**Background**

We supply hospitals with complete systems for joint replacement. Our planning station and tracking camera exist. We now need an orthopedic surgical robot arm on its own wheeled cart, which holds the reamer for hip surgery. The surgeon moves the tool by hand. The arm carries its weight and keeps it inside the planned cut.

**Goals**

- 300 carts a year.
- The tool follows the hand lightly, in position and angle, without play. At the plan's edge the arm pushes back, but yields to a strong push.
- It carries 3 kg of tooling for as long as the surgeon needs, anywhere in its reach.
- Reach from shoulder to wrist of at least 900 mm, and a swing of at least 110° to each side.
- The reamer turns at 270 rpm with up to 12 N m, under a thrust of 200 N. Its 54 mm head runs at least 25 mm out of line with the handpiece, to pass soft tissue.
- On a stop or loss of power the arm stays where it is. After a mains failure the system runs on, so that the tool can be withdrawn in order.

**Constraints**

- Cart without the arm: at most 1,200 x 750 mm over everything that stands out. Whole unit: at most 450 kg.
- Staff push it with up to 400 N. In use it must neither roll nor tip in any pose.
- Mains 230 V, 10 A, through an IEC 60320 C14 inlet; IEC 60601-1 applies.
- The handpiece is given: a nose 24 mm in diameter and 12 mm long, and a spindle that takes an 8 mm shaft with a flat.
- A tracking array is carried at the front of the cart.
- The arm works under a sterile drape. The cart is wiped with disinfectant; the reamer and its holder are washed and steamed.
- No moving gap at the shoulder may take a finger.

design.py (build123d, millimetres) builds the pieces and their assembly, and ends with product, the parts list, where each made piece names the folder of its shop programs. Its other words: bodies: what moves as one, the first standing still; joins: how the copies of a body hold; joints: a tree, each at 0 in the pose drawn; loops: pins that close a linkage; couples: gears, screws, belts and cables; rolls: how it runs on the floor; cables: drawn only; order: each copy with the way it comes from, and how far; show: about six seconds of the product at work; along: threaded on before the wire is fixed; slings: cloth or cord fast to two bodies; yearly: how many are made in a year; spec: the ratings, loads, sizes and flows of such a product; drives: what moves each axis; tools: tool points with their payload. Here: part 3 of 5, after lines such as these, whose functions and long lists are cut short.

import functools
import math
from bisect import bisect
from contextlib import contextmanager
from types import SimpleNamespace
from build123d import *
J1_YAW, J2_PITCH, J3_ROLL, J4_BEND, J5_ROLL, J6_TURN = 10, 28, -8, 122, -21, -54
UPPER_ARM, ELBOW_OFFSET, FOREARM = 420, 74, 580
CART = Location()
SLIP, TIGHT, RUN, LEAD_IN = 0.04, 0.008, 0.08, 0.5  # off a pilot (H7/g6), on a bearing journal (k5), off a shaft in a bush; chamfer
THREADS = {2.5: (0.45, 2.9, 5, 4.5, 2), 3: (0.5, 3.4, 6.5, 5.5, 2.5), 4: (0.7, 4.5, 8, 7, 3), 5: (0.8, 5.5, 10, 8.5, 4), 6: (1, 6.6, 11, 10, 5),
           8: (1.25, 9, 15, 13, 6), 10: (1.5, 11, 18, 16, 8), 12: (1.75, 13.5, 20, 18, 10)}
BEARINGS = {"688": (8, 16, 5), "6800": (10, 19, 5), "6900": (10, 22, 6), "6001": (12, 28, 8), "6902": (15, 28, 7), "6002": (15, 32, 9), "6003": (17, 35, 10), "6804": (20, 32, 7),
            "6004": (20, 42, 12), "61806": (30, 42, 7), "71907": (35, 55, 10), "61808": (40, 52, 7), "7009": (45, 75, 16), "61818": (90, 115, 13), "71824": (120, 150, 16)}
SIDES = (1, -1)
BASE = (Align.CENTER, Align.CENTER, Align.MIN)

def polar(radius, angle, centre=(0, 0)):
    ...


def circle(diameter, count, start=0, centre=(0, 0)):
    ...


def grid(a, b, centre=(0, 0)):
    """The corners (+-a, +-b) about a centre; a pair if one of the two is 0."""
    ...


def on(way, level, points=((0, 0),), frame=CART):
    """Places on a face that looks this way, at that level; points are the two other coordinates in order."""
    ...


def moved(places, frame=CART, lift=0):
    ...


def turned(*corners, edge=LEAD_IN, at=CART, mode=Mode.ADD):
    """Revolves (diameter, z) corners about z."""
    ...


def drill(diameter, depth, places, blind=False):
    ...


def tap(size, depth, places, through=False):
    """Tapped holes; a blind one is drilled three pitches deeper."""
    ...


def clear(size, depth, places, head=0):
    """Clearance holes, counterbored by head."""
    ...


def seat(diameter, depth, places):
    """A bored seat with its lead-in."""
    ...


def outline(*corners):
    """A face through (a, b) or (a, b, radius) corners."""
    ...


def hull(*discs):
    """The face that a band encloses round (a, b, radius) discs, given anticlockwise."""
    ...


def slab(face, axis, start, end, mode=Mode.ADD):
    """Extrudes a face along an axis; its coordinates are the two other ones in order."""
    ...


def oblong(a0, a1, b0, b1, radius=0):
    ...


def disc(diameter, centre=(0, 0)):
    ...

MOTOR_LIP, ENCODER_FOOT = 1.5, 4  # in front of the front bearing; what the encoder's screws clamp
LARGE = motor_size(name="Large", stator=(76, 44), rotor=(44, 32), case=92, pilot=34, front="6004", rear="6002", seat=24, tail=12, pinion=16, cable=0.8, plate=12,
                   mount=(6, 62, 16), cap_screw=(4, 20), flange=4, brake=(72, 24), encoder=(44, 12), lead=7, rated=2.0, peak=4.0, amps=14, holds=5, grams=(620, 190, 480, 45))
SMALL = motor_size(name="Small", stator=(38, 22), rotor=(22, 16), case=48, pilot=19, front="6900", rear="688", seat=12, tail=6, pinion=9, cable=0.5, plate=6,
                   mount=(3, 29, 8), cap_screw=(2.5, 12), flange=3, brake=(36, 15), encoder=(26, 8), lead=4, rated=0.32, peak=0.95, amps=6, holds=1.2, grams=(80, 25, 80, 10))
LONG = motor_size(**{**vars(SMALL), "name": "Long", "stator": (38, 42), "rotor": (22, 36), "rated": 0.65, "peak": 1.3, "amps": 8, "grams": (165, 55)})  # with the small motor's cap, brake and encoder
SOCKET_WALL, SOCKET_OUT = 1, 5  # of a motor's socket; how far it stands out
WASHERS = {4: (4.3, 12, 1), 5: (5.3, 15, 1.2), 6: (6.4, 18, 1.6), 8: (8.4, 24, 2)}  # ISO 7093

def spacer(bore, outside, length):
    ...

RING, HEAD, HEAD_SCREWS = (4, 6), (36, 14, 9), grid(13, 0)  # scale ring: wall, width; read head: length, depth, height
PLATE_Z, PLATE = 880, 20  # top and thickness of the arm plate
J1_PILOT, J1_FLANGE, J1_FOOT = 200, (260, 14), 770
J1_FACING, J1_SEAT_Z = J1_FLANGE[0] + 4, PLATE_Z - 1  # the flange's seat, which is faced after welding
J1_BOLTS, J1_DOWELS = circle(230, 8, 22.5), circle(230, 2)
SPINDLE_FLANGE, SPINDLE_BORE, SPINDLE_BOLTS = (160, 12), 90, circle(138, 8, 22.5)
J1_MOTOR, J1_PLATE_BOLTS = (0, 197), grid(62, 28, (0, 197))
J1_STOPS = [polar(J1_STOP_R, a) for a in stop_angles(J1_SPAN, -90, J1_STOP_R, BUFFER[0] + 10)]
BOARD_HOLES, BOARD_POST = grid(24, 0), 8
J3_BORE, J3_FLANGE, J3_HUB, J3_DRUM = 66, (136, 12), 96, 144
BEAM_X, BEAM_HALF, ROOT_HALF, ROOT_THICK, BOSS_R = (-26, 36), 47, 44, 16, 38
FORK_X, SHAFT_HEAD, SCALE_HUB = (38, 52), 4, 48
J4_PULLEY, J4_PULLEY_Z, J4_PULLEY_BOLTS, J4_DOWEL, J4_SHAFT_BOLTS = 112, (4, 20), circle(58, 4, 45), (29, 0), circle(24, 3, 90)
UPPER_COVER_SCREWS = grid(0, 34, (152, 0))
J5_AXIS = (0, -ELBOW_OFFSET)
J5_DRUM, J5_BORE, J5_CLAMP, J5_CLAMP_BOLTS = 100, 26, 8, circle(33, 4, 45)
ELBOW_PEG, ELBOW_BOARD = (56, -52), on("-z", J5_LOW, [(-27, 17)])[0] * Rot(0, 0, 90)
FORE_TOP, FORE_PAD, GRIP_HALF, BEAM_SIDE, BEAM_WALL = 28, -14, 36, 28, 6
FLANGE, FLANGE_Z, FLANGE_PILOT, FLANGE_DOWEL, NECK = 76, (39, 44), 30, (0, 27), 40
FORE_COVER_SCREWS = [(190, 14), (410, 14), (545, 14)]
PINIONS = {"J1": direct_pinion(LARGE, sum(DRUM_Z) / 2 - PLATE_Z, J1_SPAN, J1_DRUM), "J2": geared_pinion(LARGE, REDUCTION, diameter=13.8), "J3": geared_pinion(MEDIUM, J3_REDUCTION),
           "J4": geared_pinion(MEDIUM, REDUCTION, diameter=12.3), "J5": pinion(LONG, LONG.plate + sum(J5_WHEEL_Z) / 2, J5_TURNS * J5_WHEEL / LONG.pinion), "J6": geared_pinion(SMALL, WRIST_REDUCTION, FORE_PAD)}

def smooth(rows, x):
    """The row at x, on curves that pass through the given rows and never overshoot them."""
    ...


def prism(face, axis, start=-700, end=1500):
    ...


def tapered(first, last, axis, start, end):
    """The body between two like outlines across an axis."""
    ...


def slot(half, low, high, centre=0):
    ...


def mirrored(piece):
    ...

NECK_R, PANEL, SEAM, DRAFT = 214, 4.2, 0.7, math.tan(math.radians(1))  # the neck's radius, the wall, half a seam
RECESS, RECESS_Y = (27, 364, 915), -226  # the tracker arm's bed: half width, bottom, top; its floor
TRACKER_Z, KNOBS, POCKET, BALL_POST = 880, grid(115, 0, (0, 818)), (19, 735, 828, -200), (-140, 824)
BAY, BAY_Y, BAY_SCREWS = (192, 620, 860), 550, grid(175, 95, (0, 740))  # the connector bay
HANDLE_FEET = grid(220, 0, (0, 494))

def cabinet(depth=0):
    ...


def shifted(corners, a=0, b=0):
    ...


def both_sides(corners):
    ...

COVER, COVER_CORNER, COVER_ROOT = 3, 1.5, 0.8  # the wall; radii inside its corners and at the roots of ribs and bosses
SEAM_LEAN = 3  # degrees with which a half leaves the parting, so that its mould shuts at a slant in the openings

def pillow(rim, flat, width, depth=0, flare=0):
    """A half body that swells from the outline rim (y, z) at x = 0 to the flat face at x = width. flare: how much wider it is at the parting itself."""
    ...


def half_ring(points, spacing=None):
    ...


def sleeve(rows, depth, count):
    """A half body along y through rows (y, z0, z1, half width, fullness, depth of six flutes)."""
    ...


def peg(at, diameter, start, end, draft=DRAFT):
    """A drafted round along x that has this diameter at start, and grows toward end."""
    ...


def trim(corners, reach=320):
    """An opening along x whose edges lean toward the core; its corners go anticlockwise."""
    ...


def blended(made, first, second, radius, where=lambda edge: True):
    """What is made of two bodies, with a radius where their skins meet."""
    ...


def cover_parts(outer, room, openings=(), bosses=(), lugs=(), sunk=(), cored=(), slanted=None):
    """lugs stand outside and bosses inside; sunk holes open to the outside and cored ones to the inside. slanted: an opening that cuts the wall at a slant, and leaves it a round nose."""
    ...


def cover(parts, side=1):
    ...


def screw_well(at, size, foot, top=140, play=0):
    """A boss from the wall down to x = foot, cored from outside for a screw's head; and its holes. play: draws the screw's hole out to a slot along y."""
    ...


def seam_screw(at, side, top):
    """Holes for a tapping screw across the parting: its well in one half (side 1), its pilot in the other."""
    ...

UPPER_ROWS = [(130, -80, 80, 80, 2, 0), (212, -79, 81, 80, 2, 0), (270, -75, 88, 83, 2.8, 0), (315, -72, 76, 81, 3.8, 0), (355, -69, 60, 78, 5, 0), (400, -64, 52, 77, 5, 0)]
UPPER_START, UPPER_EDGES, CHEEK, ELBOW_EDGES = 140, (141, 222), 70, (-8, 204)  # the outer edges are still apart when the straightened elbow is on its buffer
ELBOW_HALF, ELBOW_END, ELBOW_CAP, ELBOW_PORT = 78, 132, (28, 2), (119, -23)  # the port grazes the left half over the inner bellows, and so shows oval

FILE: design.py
ELBOW_RIM = [(-86, -22), (-87, -86), (-52, -165), (25, -176), (104, -170), (151, -142), (168, -78), (150, -26), (112, -12), (92, 38), (42, 92), (-38, 90), (-84, 42)]
ELBOW_FLAT = [(-76, -18), (-56, -58), (-28, -80), (5, -86), (25, -82), (38, -74), (48, -64), (60, -48), (76, -20), (76, 30), (36, 78), (-32, 77), (-73, 35)]
ELBOW_FLARE = 0.4  # gives the steep rear wall its lean at the parting
# the loop handle: y, z, half depth, half width
HANDLE = [(-50, -70, 22, 28), (-112, -80, 20, 22), (-150, -120, 17, 19), (-138, -178, 14, 19), (-96, -214, 14, 19), (-42, -228, 14, 19), (14, -218, 16, 20), (50, -184, 36, 27), (62, -120, 64, 44)]
HANDLE_SCREWS = [HANDLE[2][:2], (-62, -225), (62, -184)]
BULKHEADS, BULKHEAD = (219, 216), (76, 112, 1.2)  # the ribs for the outer bellows, inside the upper arm's and the elbow's covers; their radii, and their thickness at the parting


def wedge(first, last, radius, centre=(0, 0)):
    """Corners of the sector between two angles, anticlockwise."""
    return [centre, *(polar(radius, first + (last - first) * k / 4, centre) for k in range(5))]


def bulkhead(angle, side, centre=(0, 0)):
    """A drafted rib across a cover, on this side of a ray from J4."""
    (inner, outer, thick), high = BULKHEAD, 90
    rib = lambda more: Pos(*centre) * Rot(0, 0, angle) * oblong(inner - more, outer + more, *sorted((-side * more, side * (thick + more))))
    return tapered(rib(0), rib(high * DRAFT), "x", 0, high)


@functools.cache
def upper_arm_parts(side):
    wells, elbow = [screw_well(at, 4, abs(BEAM_X[side > 0])) for at in UPPER_COVER_SCREWS], (UPPER_ARM, 0)
    return cover_parts(sleeve(UPPER_ROWS, 0, 12), sleeve(UPPER_ROWS, COVER, 12),
                       [trim([(90, -120), (UPPER_START, -120), (UPPER_START, 120), (90, 120)]), peg(elbow, 2 * CHEEK + 2, 100, -1)],
                       [bulkhead(BULKHEADS[0], -1, elbow), *(boss for boss, _ in wells)], sunk=[h for _, holes in wells for h in holes],
                       slanted=trim(wedge(UPPER_EDGES[1], UPPER_EDGES[0] + 360, 200, elbow)))


def make_right_upper_arm_cover():
    return cover(upper_arm_parts(1))


def make_left_upper_arm_cover():
    return cover(upper_arm_parts(-1), -1)


def handle_body(depth):
    at, wires = lambda t: smooth([(k, *row) for k, row in enumerate(HANDLE)], t), []
    for t in (k / 2 for k in range(2 * len(HANDLE) - 1)):
        (y, z, deep, half), a, b = at(t), at(t - 0.3), at(t + 0.3)
        across, turns = Vector(0, b[1] - a[1], a[0] - b[0]).normalized(), [math.pi * j / 8 for j in range(9)]
        wires.append(half_ring([Vector(round((half - depth) * math.sin(turn), 9), y, z) + across * (deep - depth) * math.cos(turn) * (1 - 0.04 * math.sin(turn)) for turn in turns]))
    return Solid.make_loft(wires)


@functools.cache
def elbow_body(depth):
    end = ELBOW_END - depth
    whole, loop = pillow(ELBOW_RIM, ELBOW_FLAT, ELBOW_HALF, depth, ELBOW_FLARE), handle_body(depth)
    face = trim([(end, -200), (250, -200), (250, 120), (end, 120)], 110).moved(Rot(0, 0, -1 - SEAM_LEAN) * Pos(-14, 0, 0))
    if depth:
        return blended(whole - face, whole, face, COVER_CORNER) + loop
    return blended(whole - face + loop, whole - face, loop, COVER_CORNER)


ELBOW_FEET = {1: FORK_X[1] + J4_PULLEY_Z[1], -1: FORK_X[1] + SHAFT_HEAD}  # on the J4 pulley and on the shaft's head


def elbow_parts(side):
    holes = [seam_screw(at, -side, 40) for at in HANDLE_SCREWS]
    cheek = [prism(disc(2 * CHEEK), "x", ELBOW_HALF - COVER - 0.5, 110), peg((0, 0), 14, 40, 90)]  # with its boss, it stays whole in the opening
    return cover_parts(elbow_body(0), elbow_body(COVER),
                       [prism(disc(98, J5_AXIS), "y", ELBOW_END - 9, 150)],
                       [peg((0, 0), 10, ELBOW_FEET[side], 90), peg(ELBOW_PEG, 10.5, FORK_X[1] + 6, 90) - peg(ELBOW_PEG, 5.4, 91, FORK_X[1]), bulkhead(BULKHEADS[1], 1),
                        *(peg(at, 6 if side > 0 else 10, 0, 40) for at in HANDLE_SCREWS)],
                       sunk=[peg((0, 0), THREADS[5][1], ELBOW_FEET[side] - 1, 90), *[peg(ELBOW_PORT, 3.7, 12, 80, math.radians(SEAM_LEAN))] * (side < 0), *(h for sunk, _ in holes for h in sunk)],
                       cored=[h for _, cored in holes for h in cored], slanted=trim(wedge(*ELBOW_EDGES, 170), 100) - cheek)


def make_right_elbow_cover():
    return cover(elbow_parts(1))


def make_left_elbow_cover():
    return cover(elbow_parts(-1), -1)


def make_elbow_cap():
    """A bevelled washer that holds the elbow cover on the axis."""
    across, high = ELBOW_CAP
    with BuildPart() as cap:
        turned((THREADS[5][1], 0), (across, 0), (across, 0.6), (across - 8, high), (THREADS[5][1], high), edge=0)
    return cap.part


# Bellows, glued to both covers, fold as the elbow bends: ribs; depth of the pleats at the crown and at the foot; and at each end its angle in the upper arm's frame, outer radius, half width and fullness.
# The inner one holds 320 mm of wall along its crown, for the 243 of the straightened elbow. The outer one runs in under both covers, where 23 degrees are then left to it. Pleats' depth and wall
INNER_BELLOWS = (7, (21, 13), (ELBOW_EDGES[0] + J4_BEND + 0.03, 126, 77.5, 1.8), (UPPER_EDGES[0] - 0.03, 102, 70, 2.4))
OUTER_BELLOWS = (13, (5, 5), (BULKHEADS[0] + 0.03, 85.5, 65.5, 2.4), (BULKHEADS[1] + J4_BEND - 0.03, 88, 72, 2.4))
BELLOWS_WALL, FOLD, CUFF = 0.9, 1, 1.5  # the room inside a fold; the cuff in degrees


def bellows_parts(ribs, pleat, first, last):
    """Half a bellows about the x axis; its ends lean as the covers' edges do."""

    def section(k, end, shift, less, past):
        t = k / (2 * ribs)
        angle = first[0] + CUFF + (last[0] - first[0] - 2 * CUFF) * t + (CUFF + past) * end
        radius, half, full = (a + (b - a) * t for a, b in zip(first[1:], last[1:]))
        high, half, foot = radius - less - pleat[0] * (k % 2) - CHEEK, half - less - pleat[1] * (k % 2), CHEEK + 1 - past
        arch = [Vector(half * s * r, foot + (high + past - 1) * c * r * (1 - 0.02 * s)) for c, s in (polar(1, 90 * j / 8) for j in range(9)) for r in [(abs(c) ** full + s**full) ** (-1 / full)]]
        edges = [Edge.make_spline(arch, parameters=list(range(9))), Edge.make_line(arch[-1], (0, foot)), Edge.make_line((0, foot), arch[0])]
        return Wire(edges).moved(Rot(angle, 0, 0) * Pos(0, 0, shift) * Rot(0, end, 0))

    def body(inside):
        past, wires = 0.3 * inside, []
        for k in range(2 * ribs + 1):
            flat, cuff = FOLD / 2 + BELLOWS_WALL * (k % 2 == inside), k in (0, 2 * ribs)
            for way in (-1, 1):
                end = way * (k == (way + 1) * ribs)
                wires.append(section(k, end, 0 if end else way * flat, inside * (COVER if cuff else BELLOWS_WALL), past))
        return Solid.make_loft(wires, ruled=True)

    return cover_parts(body(0), body(1))


def make_right_inner_bellows():
    return cover(bellows_parts(*INNER_BELLOWS))


def make_left_inner_bellows():
    return cover(bellows_parts(*INNER_BELLOWS), -1)


def make_right_outer_bellows():
    return cover(bellows_parts(*OUTER_BELLOWS))


def make_left_outer_bellows():
    return cover(bellows_parts(*OUTER_BELLOWS), -1)


# ---------------------------------------------------------------- forearm, with its fluted grip
FORE_ROWS = [(125, -47, 47, 47, 2, 0), (146, -58, 58, 58, 2, 0), (190, -68, 68, 68, 2, 7), (245, -67, 67, 67, 2, 9), (300, -57, 57, 57, 2.2, 2), (345, -42, 46, 46, 3.2, 0), (420, -35, 40, 42, 4.5, 0),
             (540, -30, 37, 39, 6, 0), (580, -30, 37, 39, 6, 0), (600, -30, 37, 34, 6, 0), (613, -29, 36, 22, 6, 0), (619, -28, 35, 6, 6, 0)]
FORE_START, FORE_FEET = ELBOW_END + 3, (GRIP_HALF, BEAM_SIDE, BEAM_SIDE)
FORE_SLOTS = (1.4, 0, 1.4)  # the middle screw places the cover; the outer two stand in slots that take up its shrinkage


@functools.cache
def forearm_parts():
    wells = [screw_well(at, 3, foot, 90, play) for at, foot, play in zip(FORE_COVER_SCREWS, FORE_FEET, FORE_SLOTS)]
    return cover_parts(sleeve(FORE_ROWS, 0, 36), sleeve(FORE_ROWS, COVER, 36), [trim([(90, -90), (FORE_START + 1, -90), (FORE_START + 1, 90), (90, 90)], 100), prism(disc(NECK + 2, (0, FOREARM)), "z", 25, 50)],
                       [boss for boss, _ in wells], sunk=[h for _, holes in wells for h in holes])


@functools.cache
def make_right_forearm_cover():
    return cover(forearm_parts())


def make_left_forearm_cover():
    return mirrored(make_right_forearm_cover())


# ================================================================ frame, welded
FLOOR_Z, BASE_PLATE, STUD, EDGE_BREAK = 135, 25, 14, 0.5  # the stud of a castor or a foot; the bevel round the plate
BASE_Z = FLOOR_Z + BASE_PLATE
POST, POST_WALL, POST_X, POST_Y, REAR_TOP = 50, 5, 175, (-130, 198, 525), 890
INSIDE, FRONT_Y = POST_X - POST / 2, POST_Y[0] - POST / 2
BAR, RAIL = (50, 12), (30, 12)
SHELF_Z, SHELF, BAR_Z = (380, 540), 5, (230, 450, 690)  # tops of the rails and of the front bars
SHELF_Y, RAIL_X = (-95, 495), INSIDE - RAIL[0] / 2
SHELF_SCREWS, CATCHES = grid(RAIL_X, 135, (0, 195)), grid(0, 110, (0, 195))  # the ball studs in a rail's edge
SHEAR, SHEAR_X, SHEAR_WINDOW, SHEAR_WINDOWS = 12, POST_X + 11, (-45, 113), [(240, 520), (600, 780)]  # the panels that brace the arm's four posts: thickness, middle; y and z of the windows
FRONT_CASTORS, REAR_CASTORS, TRAIL, WHEEL = grid(210, 0, (0, -182)), grid(231, 0, (0, 507)), 32, 120
CASTOR_SCREWS = [(0, 0), (0, 92)]  # of a fixed castor
FEET, PUMP_AT, PUMP_SCREWS = grid(125, 0, (0, -135)) + grid(215, 0, (0, 372)), (0, 490), grid(72, 0)
BLOCK, BLOCK_GAP = (30, 15), 0.1  # the panels' glued blocks: width, thickness; room for the glue
SKIRT_BLOCKS, SIDE_BLOCKS = grid(232, 135, (0, 195)), grid(188, 0, (0, 240))
FRONT_SKIRT_SCREWS, REAR_SKIRT_SCREWS, BAR_SCREWS, DECK_BLOCKS = grid(50, 0, (0, -230)), grid(60, 0, (0, 545)), grid(50, 0), [(0, 264), (0, 512)]
FRONT_SPLAY, REAR_SPLAY = 2, 1  # degrees by which a pair of blocks turns out, to meet its panel square
CATCH, CATCH_GAP, CATCH_BALL = (10, 12), 4, 6  # the rubber socket in a block's end: diameter, length; from the rail's edge to the block
ACCESSORY, SOCKET_AT, SOCKET = 12, (207, 748), (28, 62)


def make_base_plate():
    with BuildPart() as plate:
        slab(both_sides([(140, -240, 30), (226, -194, 20), (248, -140, 40), (248, 560, 20)]), "z", FLOOR_Z, BASE_Z)
        chamfer(plate.faces().filter_by(Axis.Z).edges(), EDGE_BREAK)
        tap(12, BASE_PLATE, on("+z", BASE_Z, REAR_CASTORS + FEET), through=True)
        clear(8, BASE_PLATE, [place for at in FRONT_CASTORS for place in on("+z", BASE_Z, CASTOR_SCREWS, Pos(*at))])
        tap(10, BASE_PLATE, on("+z", BASE_Z, [TRANSFORMER_AT]), through=True)
        tap(6, 14, on("+z", BASE_Z, SKIRT_BLOCKS + REAR_SKIRT_SCREWS) + on("-z", FLOOR_Z, FRONT_SKIRT_SCREWS) + on("-z", FLOOR_Z, PUMP_SCREWS, Pos(*PUMP_AT)))
        tap(5, 12, moved(unit_screws(UNITS["Battery backup"]), lift=-EAR) + on("+z", BASE_Z, [EARTH_AT]))
    return plate.part


def make_shear_panel():
    """Welded between a front and a middle post, and to both plates, so that the column does not rack under the arm."""
    with BuildPart() as plate:
        slab(oblong(POST_Y[0] + POST / 2, POST_Y[1] - POST / 2, BASE_Z, PLATE_Z - PLATE), "x", -SHEAR / 2, SHEAR / 2)
        for window in SHEAR_WINDOWS:
            slab(oblong(*SHEAR_WINDOW, *window, 30), "x", -SHEAR / 2, SHEAR / 2, Mode.SUBTRACT)
    return plate.part


def post(top):
    half = POST / 2
    slab(oblong(-half, half, -half, half, 1.5 * POST_WALL) - oblong(POST_WALL - half, half - POST_WALL, POST_WALL - half, half - POST_WALL, 0.5 * POST_WALL), "z", BASE_Z, top)


def front_post(side):
    (out, back), at = ("+x", "-x")[::side], [(BALL_POST[0] - POST_Y[0], BALL_POST[1])]
    with BuildPart() as tube:
        post(PLATE_Z - PLATE)
        clear(8, POST_WALL, on(out, side * POST / 2, at))
        drill(THREADS[8][2], POST_WALL + 1, on(back, -side * POST / 2, at))  # the screw's head goes through here
    return tube.part


def make_right_front_post():
    return front_post(1)


def make_left_front_post():
    return front_post(-1)


def make_middle_post():
    with BuildPart() as tube:
        post(PLATE_Z - PLATE)
    return tube.part


def make_rear_post():
    with BuildPart() as tube:
        post(REAR_TOP)
        tap(5, POST_WALL, on("+y", POST / 2, [(0, z) for x, z in BAY_SCREWS if x > 0]), through=True)
    return tube.part


def make_arm_plate():
    under = J1_SEAT_Z - PLATE_Z + PLATE
    with BuildPart() as plate:
        slab(oblong(-POST_X - POST / 2, POST_X + POST / 2, FRONT_Y, 282, 6), "z", PLATE_Z - PLATE, PLATE_Z)
        drill(J1_FACING, PLATE_Z - J1_SEAT_Z, on("+z", PLATE_Z))
        seat(J1_PILOT, under, on("+z", J1_SEAT_Z))
        slab(disc(LARGE.case + 6, J1_MOTOR) + slot(8, J1_MOTOR[1], J1_MOTOR[1] + LARGE.case / 2 + SOCKET_OUT + 4), "z", PLATE_Z - PLATE, PLATE_Z, Mode.SUBTRACT)  # the motor goes down through it with its socket
        tap(10, under, on("+z", J1_SEAT_Z, J1_BOLTS), through=True)
        drill(8, under, on("+z", J1_SEAT_Z, J1_DOWELS))
        tap(6, PLATE, on("+z", PLATE_Z, J1_PLATE_BOLTS + SIDE_BLOCKS), through=True)
        tap(8, PLATE, on("+z", PLATE_Z, J1_STOPS), through=True)
        clear(6, PLATE, on("+z", PLATE_Z, DECK_BLOCKS[:1]))
    return plate.part


def make_front_bar():
    with BuildPart() as bar:
        slab(oblong(-INSIDE, INSIDE, -BAR[0] / 2, BAR[0] / 2), "z", -BAR[1], 0)
        tap(6, BAR[1], on("+z", 0, [(0, 0), *BAR_SCREWS]), through=True)
    return bar.part


def make_shelf_rail():
    with BuildPart() as rail:
        slab(oblong(-RAIL[0] / 2, RAIL[0] / 2, POST_Y[0] + POST / 2 - 30, POST_Y[2] + 10), "z", -RAIL[1], 0)
        tap(6, RAIL[1], on("+z", 0, [(0, y) for x, y in SHELF_SCREWS if x > 0]), through=True)
        tap(5, 10, on("+x", RAIL[0] / 2, [(y, -RAIL[1] / 2) for _, y in CATCHES]))
    return rail.part


def make_handle_bar():
    """Ties the rear posts, and carries the push handle and the deck."""
    with BuildPart() as bar:
        slab(both_sides([(234, 480, 8), (234, 520, 12), (202, POST_Y[2] + POST / 2 - 2, 12)]), "z", REAR_TOP, REAR_TOP + BAR[1])
        drill(THREADS[8][1], BAR[1], on("+z", REAR_TOP + BAR[1], HANDLE_FEET))
        drill(THREADS[6][1], BAR[1], on("+z", REAR_TOP + BAR[1], DECK_BLOCKS[1:]))
    return bar.part

def make_accessory_plate():
    with BuildPart() as plate:
        slab(both_sides([(222, SOCKET_AT[1] - 18, 8), (222, 850, 16), (40, 850, 12), (18, TRACKER_Z + 14, 10)]), "y", FRONT_Y, FRONT_Y - ACCESSORY)
        tap(8, ACCESSORY, on("-y", FRONT_Y - ACCESSORY, KNOBS), through=True)
        clear(6, ACCESSORY, on("-y", FRONT_Y - ACCESSORY, grid(SOCKET_AT[0], 0, (0, SOCKET_AT[1]))))
    return plate.part


def make_tracker_boss():
    length = FRONT_Y - ACCESSORY - RECESS_Y - PANEL
    with BuildPart() as boss:
        turned((0, 0), (26, 0), (26, length), (0, length))
        tap(10, 24, on("+z", length))
    return boss.part


def inner_wall(place):
    """Where the middle of a block at this place meets the panel, and the panel's normal there, as the block sees them."""
    start = (place * Pos(0, 0, BLOCK[1] / 2)).position
    point, normal = min((hit for hit in cabinet(PANEL).find_intersection_points(Axis(start, place.x_axis.direction)) if (hit[0] - start).dot(place.x_axis.direction) > 0), key=lambda hit: (hit[0] - start).length)
    return Plane(place.inverse() * Location(Plane(point, z_dir=normal)))


def block_place(way, level, at, heading):
    """Origin at the screw, z away from the frame, x toward the panel."""
    return Pos(*at, level) * Rot(0, 0, heading) * Rot(0 if way == "+z" else 180, 0, 0)


def panel_block(wall, tail=12, catch=False, gap=BLOCK_GAP):
    """Sawn from bar, with its end at the slope of the panel."""
    with BuildPart() as block:
        slab(oblong(-tail, wall.origin.X + 20, -BLOCK[0] / 2, BLOCK[0] / 2), "z", 0, BLOCK[1])
        lean = round(math.degrees(math.atan2(wall.z_dir.Z, wall.z_dir.X)) * 2) / 2
        split(bisect_by=Plane((round(20 * (wall.origin.X - gap)) / 20, 0, BLOCK[1] / 2), z_dir=Vector(1, 0, 0).rotate(Axis.Y, -lean)), keep=Keep.BOTTOM)
        if tail:
            drill(7, BLOCK[1], on("+z", BLOCK[1]))
        elif catch:
            drill(CATCH[0], CATCH[1], on("-x", 0, [(0, BLOCK[1] / 2)]), blind=True)
        else:
            tap(6, 17, on("-x", 0, [(0, BLOCK[1] / 2)]))
    return block.part


def make_ball_stud():
    with BuildPart() as stud:
        turned((0, -8), (5, -8), (5, 0), (10, 0), (10, CATCH_GAP), (4, CATCH_GAP), (4, CATCH_GAP + CATCH_BALL), (0, CATCH_GAP + CATCH_BALL), edge=0.3)
        with Locations((0, 0, CATCH_GAP + CATCH_BALL)):
            Sphere(CATCH_BALL / 2)
    return stud.part


def make_catch_socket():
    """Its throat snaps over the ball."""
    (outside, length), throat = CATCH, CATCH_BALL - 1.2
    with BuildPart() as socket:
        turned((CATCH_BALL + 1, 0), (outside - SLIP, 0), (outside - SLIP, length), (0, length), (0, CATCH_BALL), (throat, CATCH_BALL), (throat, 2.5), edge=0)
        with Locations((0, 0, CATCH_BALL)):
            Sphere(CATCH_BALL / 2 + 0.05, mode=Mode.SUBTRACT)
    return socket.part


def side_blocks(points, level, side):
    return [block_place("+z", level, (x, y), 90 - 90 * side) for x, y in points if x * side > 0]


def end_blocks(way, level, points, heading, splay):
    return [block_place(way, level, (x, y), heading - splay * math.copysign(1, x * heading)) for x, y in points]


def catch_blocks(side):
    return side_blocks([(side * (INSIDE + CATCH_GAP), y) for _, y in CATCHES], SHELF_Z[0] - (RAIL[1] + BLOCK[1]) / 2, side)


FRONT_SKIRT_BLOCKS, REAR_SKIRT_BLOCKS = end_blocks("-z", FLOOR_Z, FRONT_SKIRT_SCREWS, -90, FRONT_SPLAY), end_blocks("+z", BASE_Z, REAR_SKIRT_SCREWS, 90, REAR_SPLAY)
LOWER_FRONT_BLOCKS = end_blocks("+z", BAR_Z[0], shifted(BAR_SCREWS, 0, POST_Y[0]), -90, FRONT_SPLAY)
SHIELD_BLOCKS = [block_place("+z", z, (0, POST_Y[0]), -90) for z in BAR_Z[1:]]


def make_skirt_block():
    return panel_block(inner_wall(side_blocks(SKIRT_BLOCKS, BASE_Z, 1)[0]))


def make_lower_side_block():
    return panel_block(inner_wall(catch_blocks(1)[0]), 0, True)


def make_upper_side_block():
    return panel_block(inner_wall(side_blocks(SIDE_BLOCKS, PLATE_Z, 1)[0]))


def make_front_skirt_block():
    return panel_block(inner_wall(FRONT_SKIRT_BLOCKS[0]), 8, gap=1.7 * BLOCK_GAP)


def make_rear_skirt_block():
    return panel_block(inner_wall(REAR_SKIRT_BLOCKS[0]), gap=1.5 * BLOCK_GAP)


def make_lower_front_block():
    return panel_block(inner_wall(LOWER_FRONT_BLOCKS[0]), gap=1.7 * BLOCK_GAP)


def make_shield_block():
    return panel_block(Plane.YZ.offset(POST_Y[0] - RECESS_Y - PANEL))


def deck_block_place(k):
    """The deck's blocks stand on end, so their x is up."""
    return Pos(DECK_BLOCKS[k][0], DECK_BLOCKS[k][1] + BLOCK[1] / 2, (PLATE_Z, REAR_TOP + BAR[1])[k]) * Location(Plane((0, 0, 0), (0, 0, 1), (0, -1, 0)))


def make_front_deck_block():
    return panel_block(inner_wall(deck_block_place(0)), 0)


def make_rear_deck_block():
    return panel_block(inner_wall(deck_block_place(1)), 0)


# ================================================================ what stands outside the cabinet
HANDLE_ROD, HANDLE_Z, HANDLE_Y, HANDLE_BENDS = 18, 999, 600, (30, 62)
KNOB, KNOB_Y, KNOB_TURNS = (78, 16), -290, (58, 100)
KNOB_STUD = FRONT_Y - ACCESSORY - KNOB_Y - KNOB[1]
BALL, BALL_Z, BALL_POST_BAR = 19, 16, (24, 56)


def make_push_handle():
    (x, y), low, (knee, corner) = HANDLE_FEET[1], REAR_TOP + BAR[1], HANDLE_BENDS
    with BuildPart() as handle:
        with BuildLine():
            FilletPolyline((-x, y, low), (-x, y, HANDLE_Z), (-x, HANDLE_Y, HANDLE_Z), (x, HANDLE_Y, HANDLE_Z), (x, y, HANDLE_Z), (x, y, low), radius=[knee, corner, corner, knee])
        with BuildSketch(Plane((-x, y, low))):
            Circle(HANDLE_ROD / 2)
        sweep()
        tap(8, 20, on("-z", low, HANDLE_FEET))
    return handle.part


def star(across, tip, root, corner):
    """Three lobes."""
    lobe = [(across / 2, -tip / 2, corner), (across / 2, tip / 2, corner), (*polar(root, 60), 8)]
    return outline(*((*polar(math.hypot(a, b), math.degrees(math.atan2(b, a)) + turn), r) for turn in (0, 120, 240) for a, b, r in lobe))


def make_knob():
    across, high = KNOB
    with BuildPart() as knob:
        slab(star(across, 10, 15, 2), "z", 0, high)
        chamfer(knob.edges().group_by(Axis.Z)[-1], 1.5)
        tap(6, 10, on("-z", 0))
    return knob.part


def make_knob_stud():
    length = KNOB_STUD
    with BuildPart() as stud:
        turned((0, -ACCESSORY), (8, -ACCESSORY), (8, -2), (6.2, -2), (6.2, 0), (20, 0), (20, length), (4.6, length), (4.6, length + 2), (6, length + 2), (6, length + 9), (0, length + 9))
    return stud.part


def make_calibration_ball():
    with BuildPart() as ball:
        turned((0, -12), (8, -12), (8, -2.5), (6, -2.5), (6, 0), (18, 0), (18, 4), (12, 4), (12, 10), (0, 10))
        with Locations((0, 0, BALL_Z)):
            Sphere(BALL / 2)
    return ball.part


def make_ball_post():
    side, length = BALL_POST_BAR
    with BuildPart() as bar:
        Box(side, side, length, align=BASE)
        tap(8, 16, on("+z", length) + on("-z", 0))
    return bar.part


def make_accessory_socket():
    across, high = SOCKET
    with BuildPart() as socket:
        turned((0, 0), (across, 0), (across, 36), (across - 8, 36), (across - 8, 42), (across, 42), (across, high), (0, high))
        slab(oblong(-across, across, 0, high), "y", across / 2 - 2, across, Mode.SUBTRACT)
        tap(8, 14, on("+z", high))
        tap(6, 12, on("+y", across / 2 - 2, [(0, 14)]))
    return socket.part


# ---------------------------------------------------------------- tracker arm, about its base ball: the links hang along -z
TRACKER_BALL, TRACKER_LEAN, TRACKER_LINKS, TRACKER_STEP, TRACKER_SPANS = -286, 6, (245, 252), 30, (90, 140)
TRACKER = Pos(0, TRACKER_BALL, TRACKER_Z) * Rot(-TRACKER_LEAN, 0, 0)
TRACKER_END = TRACKER * Pos(0, TRACKER_STEP, -sum(TRACKER_LINKS))
STEM, STEM_START = (24, 28, 146), 22
STEM_TIP = Pos(0, -STEM[1] / 2 + 8, -STEM_START - STEM[2] + 8) * Rot(115, 0, 0)


def make_tracker_base():
    reach = RECESS_Y - TRACKER_BALL
    with BuildPart() as base:
        turned((0, -22), (10, -22), (10, 0), (48, 0), (48, 6), (28, 9), (24, reach - 26), (12, reach - 22), (12, reach), (0, reach))
        with Locations((0, 0, reach)):
            Sphere(11)
        drill(8, 4, on("+z", 9, circle(37, 3, 90)))  # for the pin spanner
    return base.part


def make_tracker_upper_link():
    length = TRACKER_LINKS[0]
    with BuildPart() as link:
        turned((0, -length), (16, -length), (16, -52), (27, -50), (34, -8), (33, 6), (24, 14), (0, 14), edge=0)
        turned((0, -14.8), (52, -14.8), (52, 14), (46, 18), (46, 34), (0, 34), at=on("-y", 0, [(0, -length)])[0], edge=1)
        Sphere(11.05, mode=Mode.SUBTRACT)
        slab(hull((0, 0, 6), (*polar(30, TRACKER_LEAN), 6), (*polar(30, TRACKER_LEAN + TRACKER_SPANS[0]), 6)), "x", -6.1, 6.1, Mode.SUBTRACT)  # the neck's slot
        slab(disc(16, (0, -length)), "y", 0, TRACKER_STEP + 12)  # the clamping bolt
        slab(disc(22, (0, -length)), "y", TRACKER_STEP + 6.1, TRACKER_STEP + 12)
        slab(disc(6, polar(18, 90, (0, -length))), "y", 0, 20)  # stop pin
    return link.part


def make_tracker_lower_link():
    """About the end ball."""
    length = TRACKER_LINKS[1]
    with BuildPart() as link:
        turned((0, -STEM_START - 12), (8, -STEM_START - 12), (8, -STEM_START), (20, -STEM_START), (20, -STEM_START + 5), (12, -STEM_START + 6), (12, -13), (22, -13), (31, -6), (33, 8), (26, 46), (16, 48), (16, length), (0, length), edge=0)
        turned((0, -14), (52, -14), (52, 15), (0, 15), at=on("-y", 0, [(0, length)])[0], edge=1)
        slab(disc(16.1, (0, length)), "y", -16, 16, Mode.SUBTRACT)
        slab(disc(23, (0, length)), "y", 6, 16, Mode.SUBTRACT)
        with BuildSketch(Plane.XZ.offset(9)):
            SlotArc(Edge.make_three_point_arc(*(polar(18, 90 + k * TRACKER_SPANS[1] / 2, (0, length)) for k in range(3))), 6.1)
        extrude(amount=7, mode=Mode.SUBTRACT)
    return link.part


def make_tracker_knob():
    with BuildPart() as knob:
        slab(star(72, 20, 23, 4), "z", 0, 20)
        fillet(knob.edges().group_by(Axis.Z)[-1], 3)
    return knob.part


def make_tracker_stem():
    """Carries the base array, which is taken off for transport."""
    wide, deep, length = STEM
    top, end = -STEM_START, -STEM_START - length
    with BuildPart() as stem:
        slab(outline((-deep / 2, top), (-deep / 2, end, 3), (deep / 2, end, 12), (deep / 2, top)), "x", -wide / 2, wide / 2)
        tap(8, 14, on("+z", top))
        drill(8, 16, moved([STEM_TIP], lift=10), blind=True)
        drill(15, 2, on("+x", wide / 2, [(0, end + 20)]) + on("-x", -wide / 2, [(0, end + 20)]))  # seats of the array's clamp
    return stem.part


def make_tracker_tip():
    with BuildPart() as tip:
        turned((0, -6), (8.03, -6), (8.03, 54), (11, 54), (11, 64), (6, 69), (0, 69))
    return tip.part


# ---------------------------------------------------------------- castors, feet and their pump: bought, the origin on the base plate's underside
AXLE = (TRAIL, WHEEL / 2 - FLOOR_Z)
HUB, TYRE_X, FOOT_STROKE = 92, (14, 39), 20
PEDAL_SWING, PEDAL_AT, PEDAL_X, PEDAL_PAD = 22, (20, -38), 45, (112, 167)  # the pivot, each lever's place, and its pad from the pivot, which lies clear of the cabinet


def make_castor_stem():
    with BuildPart() as stem:
        turned((0, -30), (20, -30), (20, -26), (14, -26), (14, -4), (28, -4), (28, 0), (12, 0), (12, STUD), (0, STUD))
    return stem.part


def make_castor_horn():
    with BuildPart() as horn:
        slab(hull((-14, -96, 8), (*AXLE, 22), (14, -12, 6), (-14, -12, 6)), "x", -13, 13)
        slab(disc(34), "z", -14, -4.05)
        turned((0, -30.05), (20.1, -30.05), (20.1, -25.95), (14.1, -25.95), (14.1, 0), (0, 0), edge=0, mode=Mode.SUBTRACT)
        drill(12.1, 26, on("+x", 13, [AXLE]))
    return horn.part


def make_fixed_castor_horn():
    """The cart is steered by its rear castors."""
    reach = CASTOR_SCREWS[1][1]
    with BuildPart() as horn:
        slab(hull((-14, -96, 8), (*AXLE, 22), (reach + 4, -8, 6), (-14, -8, 6)), "x", -13, 13)
        slab(oblong(-20, 20, -14, reach + 14, 12), "z", -8, 0)
        drill(12.1, 26, on("+x", 13, [AXLE]))
        tap(8, 12, on("+z", 0, CASTOR_SCREWS))
    return horn.part


def make_castor_wheels():
    """Both hubs on their axle, along z."""
    inner, outer = TYRE_X
    half = [(12, inner - 0.9), (24, inner - 0.9), (24, inner), (HUB, inner), (HUB, outer), (HUB - 6, outer + 1), (30, outer + 2.5), (0, outer + 2.5)]
    with BuildPart() as wheels:
        turned(*((d, -z) for d, z in reversed(half)), *half, edge=0)
    return wheels.part


def make_castor_tyre():
    with BuildPart() as tyre:
        turned((HUB, 0), (WHEEL, 0), (WHEEL, TYRE_X[1] - TYRE_X[0]), (HUB, TYRE_X[1] - TYRE_X[0]), edge=0)
        fillet(tyre.edges().filter_by(GeomType.CIRCLE).group_by(SortBy.RADIUS)[-1], 7)
    return tyre.part


def make_foot_cylinder():
    with BuildPart() as cylinder:
        turned((0, STUD), (12, STUD), (12, 0), (40, 0), (40, -100), (20.1, -100), (20.1, -70 - FOOT_STROKE), (28.1, -70 - FOOT_STROKE), (28.1, -50), (0, -50))
        slab(disc(14, (0, -24)), "y", 0, 28)  # port
    return cylinder.part


def make_foot_piston():
    with BuildPart() as piston:
        turned((0, -123), (52, -123), (52, -116), (20, -110), (20, -70), (28, -70), (28, -50), (0, -50))
    return piston.part


def make_foot_pump():
    y, z = PEDAL_AT
    with BuildPart() as pump:
        slab(oblong(-62, 62, -60, 45, 8), "z", -72, 0)
        slab(oblong(-81, 81, -14, 14, 6), "z", -8, 0)
        clear(6, 8, on("+z", 0, PUMP_SCREWS))
        for x in (-PEDAL_X, PEDAL_X):
            slab(hull((y, z, 8), (*polar(60, -PEDAL_SWING, PEDAL_AT), 8), (y + 60, z, 8)), "x", x - 6.1, x + 6.1, Mode.SUBTRACT)
            slab(disc(8, PEDAL_AT), "x", x - 7, x + 7)
    return pump.part


def make_pedal():
    (y, z), (near, far) = PEDAL_AT, PEDAL_PAD
    with BuildPart() as pedal:
        slab(hull((y, z, 7.9), (y + far - 10, z, 7.9)) - disc(8.1, PEDAL_AT), "x", -6, 6)
        slab(oblong(-34, 34, y + near, y + far, 10), "z", z + 2, z + 10)
    return pedal.part


# ================================================================ electrics, all
EAR, TRANSFORMER, TRANSFORMER_AT, EARTH_AT = 3, (210, 108), (0, 30), (110, -70)
LOCK_WASHER, LUG, SHELF_EARTH, PANEL_EARTH = (5.3, 10, 0.6), 0.8, (80, 160), (36, 10)  # DIN 6798 M5, an earth lug's tongue, two more earth screws
LOWER_SHELF, UPPER_SHELF = (z + SHELF for z in SHELF_Z)


def unit(size, at, grams, bought, sockets=2):
    return SimpleNamespace(size=size, at=at, grams=grams, bought=bought, sockets=sockets)


AMPLIFIER_X = (-100, -60, -20, 20, 60, 100)
UNITS = {
    "Battery backup": unit((270, 330, 165), [(0, 330, BASE_Z)], 22000, "medical UPS 230 V 2200 VA 2000 W, with remote on/off input and status port", 5),
    "Computer": unit((200, 170, 70), [(0, 20, LOWER_SHELF)], 2800, "fanless real-time computer 24 V 60 W with EtherCAT", 5),
    "Motor supply": unit((127, 278, 84), [(-52, 320, LOWER_SHELF)], 3000, "power supply 230 V to 48 V 32 A 1500 W", 3),
    "Logic supply": unit((90, 199, 38), [(68, 320, LOWER_SHELF)], 800, "power supply 230 V to 24 V 13 A 320 W", 3),
    "Amplifier": unit((30, 110, 80), [(x, 60, UPPER_SHELF) for x in AMPLIFIER_X], 350, "servo amplifier 48 V 10 A, 20 A peak, EtherCAT, BiSS-C encoder input", 4),
    "Cutter controller": unit((90, 120, 60), [(-70, 400, UPPER_SHELF)], 900, "surgical motor controller 48 V 10 A, enabled over EtherCAT", 3),
    "Fuse block": unit((30, 170, 45), [(-108, 230, UPPER_SHELF)], 300, "fuse block 48 V DC 40 A, eight ways with slow 10 A fuses", 9),
    "Shunt regulator": unit((44, 66, 40), [(-60, 182, UPPER_SHELF)], 250, "shunt regulator 48 V DC with braking resistor, clamps at 53 V, 25 W lasting, 500 W peak"),
    "Contactor": unit((45, 70, 75), [(x, 410, UPPER_SHELF) for x in (30, 85)], 350, "DC contactor 48 V 40 A, coil 24 V 5 W, mirror contacts"),
}
SAFETY_BOARD, SAFETY_AT, SAFETY_HOLES, JOINT_BOARD, LAMINATE = (150, 90), Pos(0, 280, UPPER_SHELF), grid(70, 40), (56, 28), 1.6
CART_BOARD = Pos(0, 185, UPPER_SHELF)
CONNECTOR_PANEL, FASCIA = on("+y", BAY_Y + PANEL, [(0, sum(BAY[1:]) / 2)])[0], 3
FAN, FAN_AT, FAN_HOLES = (80, 25), grid(92, 0, (0, -55)), grid(35.75, 35.75)
INLET, INLET_AT, INLET_SCREWS = (30, 56), (0, -60), grid(20, 0)
LINK_AT, RESET_AT, STOP_AT, POWER_AT, CUTTER_AT = ((48 * k, 60) for k in range(-2, 3))
PANEL_HOLE, PANEL_FLAT = 22.3, 10.4  # the flat keeps a socket from turning


def unit_screws(u):
    return [Pos(x, y + side * (u.size[1] / 2 + 7), z + EAR) for x, y, z in u.at for side in SIDES]


def unit_socket(name, k=0, copy=0):
    """The mouth of a unit's socket, on its top."""
    u = UNITS[name]
    (x, y, z), (wide, long, high) = u.at[copy], u.size
    return Vector(x, y - long / 2 + 14 + k * (long - 28) / (u.sockets - 1), z + high + 8)


def make_unit(name):
    u = UNITS[name]
    wide, long, high = u.size
    with BuildPart() as case:
        Box(wide, long, high, align=BASE)
        fillet(case.edges().filter_by(Axis.Y), 3)
        slab(oblong(-12, 12, -long / 2 - 14, long / 2 + 14, 4), "z", 0, EAR)
        clear(5, EAR, on("+z", EAR, grid(0, long / 2 + 7)))
        for k in range(u.sockets):
            with Locations(unit_socket(name, k) - Vector(u.at[0])):
                Box(22, 16, 9, align=(Align.CENTER, Align.CENTER, Align.MAX))
        with Locations(*((side * wide / 2, 12 * k, high / 2) for side in SIDES for k in range(-int(long / 36), int(long / 36) + 1))):
            Box(3, 4, high - 16, mode=Mode.SUBTRACT)  # vents
    return case.part


def make_isolation_transformer():
    across, high = TRANSFORMER
    with BuildPart() as toroid:
        turned((11, 0), (across, 0), (across, high), (11, high), edge=0)
        fillet(toroid.edges().filter_by(GeomType.CIRCLE).group_by(SortBy.RADIUS)[-1], 18)
        drill(60, 8, on("+z", high))
    return toroid.part


def shelf(level):
    with BuildPart() as sheet:
        slab(oblong(2 - INSIDE, INSIDE - 2, *SHELF_Y, 6), "z", level - SHELF, level)
        slab(oblong(-100, 100, SHELF_Y[0], SHELF_Y[0] + 14), "z", level - SHELF, level, Mode.SUBTRACT)  # the harness passes here
        clear(6, SHELF, on("+z", level, SHELF_SCREWS))
        tap(5, SHELF, [place * Pos(0, 0, -EAR) for u in UNITS.values() if u.at[0][2] == level for place in unit_screws(u)], through=True)
        if level == UPPER_SHELF:
            tap(3, SHELF, on("+z", 0, SAFETY_HOLES, SAFETY_AT) + on("+z", 0, BOARD_HOLES, CART_BOARD), through=True)
        else:
            tap(5, SHELF, on("+z", level, [SHELF_EARTH]), through=True)
    return sheet.part


def make_lower_shelf():
    return shelf(LOWER_SHELF)


def make_upper_shelf():
    return shelf(UPPER_SHELF)


FASCIA_SCREWS, FASCIA_BREAK = grid(BAY_SCREWS[-1][0], BAY_SCREWS[-1][1] - sum(BAY[1:]) / 2), 0.3  # the bevel of its outline and vents


def make_connector_panel():
    half, high = BAY[0] - 3, (BAY[2] - BAY[1]) / 2 - 3
    with BuildPart() as sheet:
        slab(oblong(-half, half, -high, high, 12), "z", 0, FASCIA)
        for x, y in FAN_AT:
            for k in range(-3, 4):
                slab(slot(3, y - 34 + 1.4 * k * k, y + 34 - 1.4 * k * k, x + 10 * k), "z", 0, FASCIA, Mode.SUBTRACT)
        chamfer(sheet.edges().group_by(Axis.Z)[-1], FASCIA_BREAK)
        clear(5, FASCIA, on("+z", FASCIA, FASCIA_SCREWS + [PANEL_EARTH]))
        slab(oblong(-INLET[0] / 2, INLET[0] / 2, INLET_AT[1] - INLET[1] / 2, INLET_AT[1] + INLET[1] / 2, 1), "z", 0, FASCIA, Mode.SUBTRACT)
        tap(3, FASCIA, on("+z", FASCIA, INLET_SCREWS, Pos(*INLET_AT)), through=True)
        drill(PANEL_HOLE, FASCIA, on("+z", FASCIA, [RESET_AT, STOP_AT, POWER_AT]))
        for at in (LINK_AT, CUTTER_AT):
            slab(Pos(*at) * (disc(PANEL_HOLE) - oblong(-12, 12, PANEL_FLAT, 12)), "z", 0, FASCIA, Mode.SUBTRACT)
        for at in FAN_AT:
            drill(THREADS[4][1], FASCIA, on("+z", FASCIA, FAN_HOLES, Pos(*at)))
    return sheet.part


def make_fan():
    side, deep = FAN
    with BuildPart() as fan:
        slab(oblong(-side / 2, side / 2, -side / 2, side / 2, 4) - disc(side - 4), "z", -deep, 0)
        slab(disc(32), "z", -deep, -2)
        for angle in (0, 90):
            slab(Rot(0, 0, angle) * oblong(-side / 2, side / 2, -1.5, 1.5), "z", -deep, 3 - deep)
        tap(4, 10, on("+z", 0, FAN_HOLES), through=True)
    return fan.part


def make_mains_inlet():
    wide, high = (size / 2 - 0.1 for size in INLET)
    with BuildPart() as inlet:
        slab(oblong(-wide, wide, -high, high, 1), "z", -48, FASCIA)
        slab(oblong(-wide - 10, wide + 10, -high - 2, high + 2, 4), "z", FASCIA, FASCIA + 3)
        clear(3, 3, on("+z", FASCIA + 3, INLET_SCREWS))
        slab(both_sides([(12, -24, 2), (12, -13), (7, -7)]), "z", FASCIA + 3, -14, Mode.SUBTRACT)  # IEC 60320 C14
        slab(oblong(-10, 10, 8, 22, 1), "z", FASCIA + 3, FASCIA + 7)  # switch
    return inlet.part


def make_stop_button():
    with BuildPart() as button:
        turned((0, -42), (22, -42), (22, FASCIA), (29, FASCIA), (29, 10), (20, 10), (20, 15), (40, 15), (40, 20), (30, 25), (0, 26))
    return button.part


def make_reset_button():
    with BuildPart() as button:
        turned((0, -42), (22, -42), (22, FASCIA), (29, FASCIA), (29, 12), (23, 12), (23, 10), (0, 10))
    return button.part


def make_power_switch():
    with BuildPart() as switch:
        turned((0, -42), (22, -42), (22, FASCIA), (29, FASCIA), (29, 12), (0, 12))
        slab(oblong(-4, 4, -12, 12, 3), "z", 12, 26)
    return switch.part


def socket_body():
    turned((0, -22), (22, -22), (22, FASCIA), (27, FASCIA), (27, 6), (0, 6))
    slab(oblong(-12, 12, PANEL_FLAT - 0.15, 12), "z", -22, FASCIA, Mode.SUBTRACT)


def make_panel_socket():
    """For the handpiece."""
    with BuildPart() as socket:
        socket_body()
        slab(disc(15) + oblong(-1, 1, 0, 8.5), "z", -8, 6, Mode.SUBTRACT)
    return socket.part


def make_network_socket():
    with BuildPart() as socket:
        socket_body()
        slab(oblong(-5.95, 5.95, -3, 4) + oblong(-3.1, 3.1, -6, 0), "z", -8, 6, Mode.SUBTRACT)  # RJ45, IEC 60603-7
    return socket.part


def board(size, holes):
    with BuildPart() as laminate:
        Box(*size, LAMINATE, align=BASE)
        drill(3.2, LAMINATE, on("+z", LAMINATE, holes))
    return laminate.part


def make_safety_board():
    return board(SAFETY_BOARD, SAFETY_HOLES)


def make_joint_board():
    return board(JOINT_BOARD, BOARD_HOLES)


def make_board_spacer():
    return spacer(3.2, 6, BOARD_POST)


def make_washer(bore, outside, thickness):
    with BuildPart() as washer:
        slab(disc(outside) - disc(bore), "z", 0, thickness)
    return washer.part


def make_earth_lug():
    with BuildPart() as lug:
        slab(hull((0, 0, 5), (-11, 0, 2.5)) - disc(5.3), "z", 0, LUG)
        slab(disc(5, (0, 2.5)), "x", -10, -20)
    return lug.part


def make_nut(size, across, high):
    with BuildPart() as nut:
        with BuildSketch():
            RegularPolygon(across / 2, 6, major_radius=False)
            Circle(size / 2, mode=Mode.SUBTRACT)
        extrude(amount=high)
    return nut.part


# The harness is gripped once in each hollow spindle, and twists in the free length behind: the bore, the plate's middle, and (a, b, diameter) of each cable.
ENTRY_PLATES = {"J1": (SPINDLE_BORE, 914, [(22, -16, 6.5), (-26, 4, 5.5), (8, -18, 5.5), (-4, -18, 4), (-14, -16, 4), (-10, 10, 4), (2, 6, 4), (24, -2, 3), (-28, -8, 3), (13, -6, 3), (2, -7, 3), (-14, -4, 3)]),
                "J3": (J3_BORE, 92, [(8, 0, 5.5), (-2, 8, 4), (-10, 0, 4), (-2, -8, 4), (6, -9, 3), (-9, 8, 3), (-9, -8, 3)]), "J5": (J5_BORE, 113, [(-3, 4, 4), (4, -1, 4), (-3, -4, 3)])}
ENTRY, ENTRY_GRIP = 6, 0.2


def make_entry_plate(joint):
    bore, middle, cables = ENTRY_PLATES[joint]
    with BuildPart() as plate:
        slab(disc(bore + 0.08).cut(*(disc(d - ENTRY_GRIP, (a, b)) for a, b, d in cables)), "z" if joint == "J1" else "y", middle - ENTRY / 2, middle + ENTRY / 2)
    return plate.part


def make_button_screw(size, length):
    head, high = 1.9 * size, 0.55 * size
    with BuildPart() as screw:
        turned((0, -length), (size - 1.2, -length), (size, 0.6 - length), (size, 0), (head, 0), (head, 0.4), (0.9 * head, 0.4 * high), (0.4 * head, high), (0, high), edge=0)
        with BuildSketch(Plane.XY.offset(high)):
            RegularPolygon((size + 1) / 4, 6, major_radius=False)
        extrude(amount=-0.3 * size, mode=Mode.SUBTRACT)
    return screw.part


def make_slotted_screw(size, length):
    """ISO 1580"""
    head, high = 1.9 * size, 0.6 * size
    with BuildPart() as screw:
        turned((0, -length), (size - 1.2, -length), (size, 0.6 - length), (size, 0), (head, 0), (head, high), (0, high), edge=0)
        fillet(screw.edges().group_by(Axis.Z)[-1], high / 2)
        slab(oblong(-head, head, -0.6, 0.6), "z", high / 2, high, Mode.SUBTRACT)
    return screw.part


def make_set_screw(size, length):
    with BuildPart() as screw:
        turned((0, -length), (size - 1.5, -length), (size, 0.75 - length), (size, 0), (0, 0), edge=0)
        with BuildSketch():
            RegularPolygon(size / 4, 6, major_radius=False)
        extrude(amount=-2, mode=Mode.SUBTRACT)
    return screw.part


# ================================================================ the copies: their places, bodies and joins, in the order in which they go together
PLACES, BODIES, DRIVE_CABLES, MOTOR_OF = {}, {"cart": []}, {}, {}
JOINS, JOINTS, COUPLES, FOLDING, STEPS = [], [], [], [], [[]]
X, Y, Z = (1, 0, 0), (0, 1, 0), (0, 0, 1)
BACK = (0, 0, -1)
HANDS = ((1, "Right", "+x"), (-1, "Left", "-x"))


def spot(place, *point):
    return [round(c, 4) for c in (place * Pos(*(point or (0, 0, 0)))).position]


def heading(place, way=Z):
    return [round(c, 6) for c in (place * Pos(*way)).position - place.position]


def enter(name, body, places):
    places, known = places if isinstance(places, list) else [places], PLACES.setdefault(name, [])
    names = [f"{name}-{len(known) + k + 1}" for k in range(len(places))]
    known += places
    BODIES.setdefault(body, []).extend(names)
    return names


def last(name):
    return f"{name}-{len(PLACES[name])}"


def step(names, way, travel):
    STEPS[-1].append({"put": names, "from": way, "travel": travel})


def fit(name, body, places, way=Z, travel=40, **joins):
    """Enters copies, which come in along this way of their own; joins are kind=the other copy."""
    places = places if isinstance(places, list) else [places]
    names, ways = enter(name, body, places), [heading(place, way) for place in places]
    for one in [w for k, w in enumerate(ways) if w not in ways[:k]]:
        step([copy for copy, w in zip(names, ways) if w == one], one, travel)
    JOINS.extend([copy, other, kind] for kind, others in joins.items() for other in ([others] if isinstance(others, str) else others) for copy in names)
    return names[0]


def go_on(*moves):
    """The last step's way in isn't straight: it goes on outward with these moves."""
    if moves:
        straight = STEPS[-1].pop()
        STEPS[-1].append({"put": straight["put"], "path": [[c * straight["travel"] for c in straight["from"]], *moves]})


def screws(size, length, body, places, lift=0, onward=()):
    fit(f"Screw M{size}x{length}", body, moved(places, lift=lift), travel=length + (4 if onward else 2))
    go_on(*onward)


def pins(size, length, body, places, depth, into, kind="Pin", beyond=2):
    """Dowels, pressed this deep into the face."""
    return fit(f"{kind} {size}x{length}", body, moved(places, lift=-depth), travel=depth + beyond, press=into)


def hard_pins(*sizes, beyond=2):
    """Hardened, where a stop or a cable's pull bears on them."""
    return pins(*sizes, "Hard pin", beyond)


def washer_and_screw(kind, size, length, washer, body, place):
    fit(f"Washer {washer}", body, place, travel=6)
    fit(f"{kind} M{size}x{length}", body, place * Pos(0, 0, WASHERS[washer][2]), travel=length + 2)


def bearing(name, face, housing, inner_body, outer_body, sunk=0):
    """Flush with this face of its housing."""
    place = face * Pos(0, 0, -BEARINGS[name][2])
    inner, outer = enter(f"Bearing {name} inner", inner_body, place) + enter(f"Bearing {name} outer", outer_body, place)
    step([inner, outer], heading(place), BEARINGS[name][2] + sunk + 2)
    JOINS.append([outer, housing, "press"])
    return inner


@contextmanager
def aside(name, way, travel):
    """What is fitted inside is built on the bench, and then goes in as one."""
    STEPS.append([])
    yield
    steps = STEPS.pop()
    steps[0] = {"put": steps[0]["put"]}
    STEPS[-1] += [{"group": name, "steps": steps}, {"put": ["@" + name], **({"from": way, "travel": travel} if travel else {"path": way})}]


def hinge(name, parent, body, place, way=Z, **more):
    JOINTS.append({"name": name, "type": "hinge", "on": parent, "moves": body, "at": spot(place), "axis": heading(place, way), **more})


def main_axis(name, parent, body, place, way, span, pose):
    hinge(name, parent, body, place, way, range=[end - pose for end in span])


def motor(joint, body, place, travel=75):
    """A motor unit with its brake and encoder, screwed to its plate; gives its pinion."""
    (m, row), rotor = PINIONS[joint], f"{joint} rotor"
    end = SMALL if m is LONG else m
    tail = place * Pos(0, 0, m.case_z - end.case_z)
    with aside(f"{joint} motor", heading(place, BACK), travel):
        housing = fit(f"{m.name} motor housing", body, place)
        front = bearing(m.front, on("-z", m.wall, frame=place)[0], housing, rotor, body)
        fit(f"{end.name} motor socket", body, on("+x", m.case / 2, [(0, m.lead_z)], place), travel=10, glue=housing)
        by = [fit(f"{m.name} stator", body, place, BACK, m.stator[1] + 16, glue=housing)]
        with aside(f"{joint} shaft", heading(place, BACK), row.high + 8 - m.case_z):
            shaft = fit(f"{joint} pinion shaft", rotor, place, press=front)
            by.append(fit(f"{m.name} rotor", rotor, place, BACK, m.rotor_z + m.rotor[1] - m.end_z, glue=shaft))
        with aside(f"{joint} motor cap", heading(place, BACK), m.rear_z - m.end_z):
            rear = bearing(m.rear, place * Pos(0, 0, m.rear_z), fit(f"{end.name} motor cap", body, tail), rotor, body)
        step(enter(f"{end.name} brake", body, tail) + enter(f"{end.name} brake hub", rotor, tail), heading(place, BACK), m.cap_z - m.end_z)
        screws(*m.cap_screw, body, on("-z", m.cap_z - m.flange, m.cap_holes, place))
        step(enter(f"{end.name} encoder", body, tail) + enter(f"{end.name} code disc", rotor, tail), heading(place, BACK), m.encoder[1])
        screws(2.5, 8, body, on("-z", m.brake_z - ENCODER_FOOT, m.encoder_holes, place))
    screws(m.mount[0], m.mount[2], body, on("+z", m.plate - m.mount[0] - 0.2, m.mount_holes, place))
    JOINS.extend([[shaft, rear, "press"], [shaft, last(f"{end.name} brake hub"), "glue"], [shaft, last(f"{end.name} code disc"), "glue"]])
    hinge(rotor, body, rotor, place)
    MOTOR_OF[joint] = SimpleNamespace(size=m, body=body, place=place, by=by, ratio=1)
    return SimpleNamespace(joint=rotor, copy=shaft, place=place * Pos(0, 0, row.middle), row=row)


def wind(name, joint, body, pinion, wheel_joint, wheel, diameter, centre):
    """Two cables side by side, from a pinion to its wheel."""
    across, row = (pinion.place.inverse() * centre).position, pinion.row
    middle = pinion.place * Pos(across.X, across.Y, 0) * Rot(0, 0, math.degrees(math.atan2(-across.Y, -across.X)))
    DRIVE_CABLES[name] = (diameter, row.lands, math.hypot(across.X, across.Y), row.cable)
    MOTOR_OF[joint].ratio *= (diameter + row.cable) / row.diameter
    for copy in enter(name, body, [middle * Pos(0, 0, side * row.pitch / 2) for side in SIDES]):
        STEPS[-1].append({"put": [copy], "in_place": "wound"})
        COUPLES.append({"follows": pinion.joint, "drive": wheel_joint, "between": [pinion.copy, wheel], "belt": copy})


def adjusters(body, ends, frame):
    a = ends.adjuster
    fit(f"Cable adjuster M{a.size}", body, moved(ends.lugs, frame, a.out), travel=a.length)


def shim(name, body, place, way=BACK, travel=8):
    fit(f"Shim {BEARINGS[name][0]}", body, place, way, travel)


def reduction(r, joint, body, place, pinion):
    """The pulley between the two stages, cabled to the motor's pinion; gives its capstan."""
    turning = f"{joint} reduction"
    with aside(turning, heading(place), r.top + r.plate):
        pulley = fit(f"{r.name} pulley", turning, place)
        first = bearing(r.bearing, on("-z", r.first, frame=place)[0], pulley, body, turning, r.first - r.low)
        pin = fit(f"{r.name} axle", body, place, BACK, r.top, press=first)  # a tube backs the inner ring through the open top of the pulley
        JOINS.append([pin, bearing(r.bearing, on("+z", r.top, frame=place)[0], pulley, body, turning, r.high - r.top), "press"])  # by a flat punch on both its rings
        washer_and_screw("Button screw", *r.keeper, body, place * Pos(0, 0, r.top))
        adjusters(turning, r.ends, place)
    washer_and_screw("Screw", *r.screw, body, on("-z", -r.plate, frame=place)[0])
    hinge(turning, body, turning, place)
    wind(f"{joint} motor cable", joint, body, pinion, turning, pulley, r.wheel, place)
    return SimpleNamespace(joint=turning, copy=pulley, place=place * Pos(0, 0, r.track), row=r.row)


def scale_ring(bore, body, place, hub):
    fit(f"Scale ring {bore}", body, place, glue=hub, travel=12)


def read_head(body, place):
    fit("Read head", body, place, travel=12)
    screws(3, 12, body, on("+z", HEAD[2] - 3.5, HEAD_SCREWS, place))


def circuit_board(name, body, place, holes):
    fit("Board spacer", body, on("+z", 0, holes, place), travel=10)
    fit(name, body, place * Pos(0, 0, BOARD_POST), travel=20)
    screws(3, 16, body, on("+z", BOARD_POST + LAMINATE, holes, place))


def earth(place):
    """The serrated washer bites through the coating."""
    fit("Lock washer", "cart", place, travel=10)
    fit("Earth lug", "cart", place * Pos(0, 0, LOCK_WASHER[2]), travel=10)
    return [place * Pos(0, 0, LOCK_WASHER[2] + LUG)]


def electrics(*names):
    for name in names:
        in_frame = name == "Battery backup"  # it goes in from the rear; the others onto their shelves, on the bench
        fit(name, "cart", [Pos(*at) for at in UNITS[name].at], *((Y, 430) if in_frame else (Z, 30)))
        screws(5, 10, "cart", unit_screws(UNITS[name]), onward=[[0, 0, 190], [0, 500, 0]] if in_frame else ())


# ---------------------------------------------------------------- frame, castors and feet
base = fit("Base plate", "cart", CART)
posts = [fit(name.format(hand), "cart", Pos(side * POST_X, y), weld=base) for name, y in zip(("{} front post", "Middle post", "Rear post"), POST_Y) for side, hand, _ in HANDS]
for z in BAR_Z:
    fit("Front bar", "cart", Pos(0, POST_Y[0], z), (0, -1, 0), 60, weld=posts[:2])
for z in SHELF_Z:
    for k, side in enumerate(SIDES):
        fit("Shelf rail", "cart", Pos(side * RAIL_X, 0, z - RAIL[1] * k) * Rot(0, 180 * k, 0), (-1, 0, 0), 30, weld=posts[k::2])
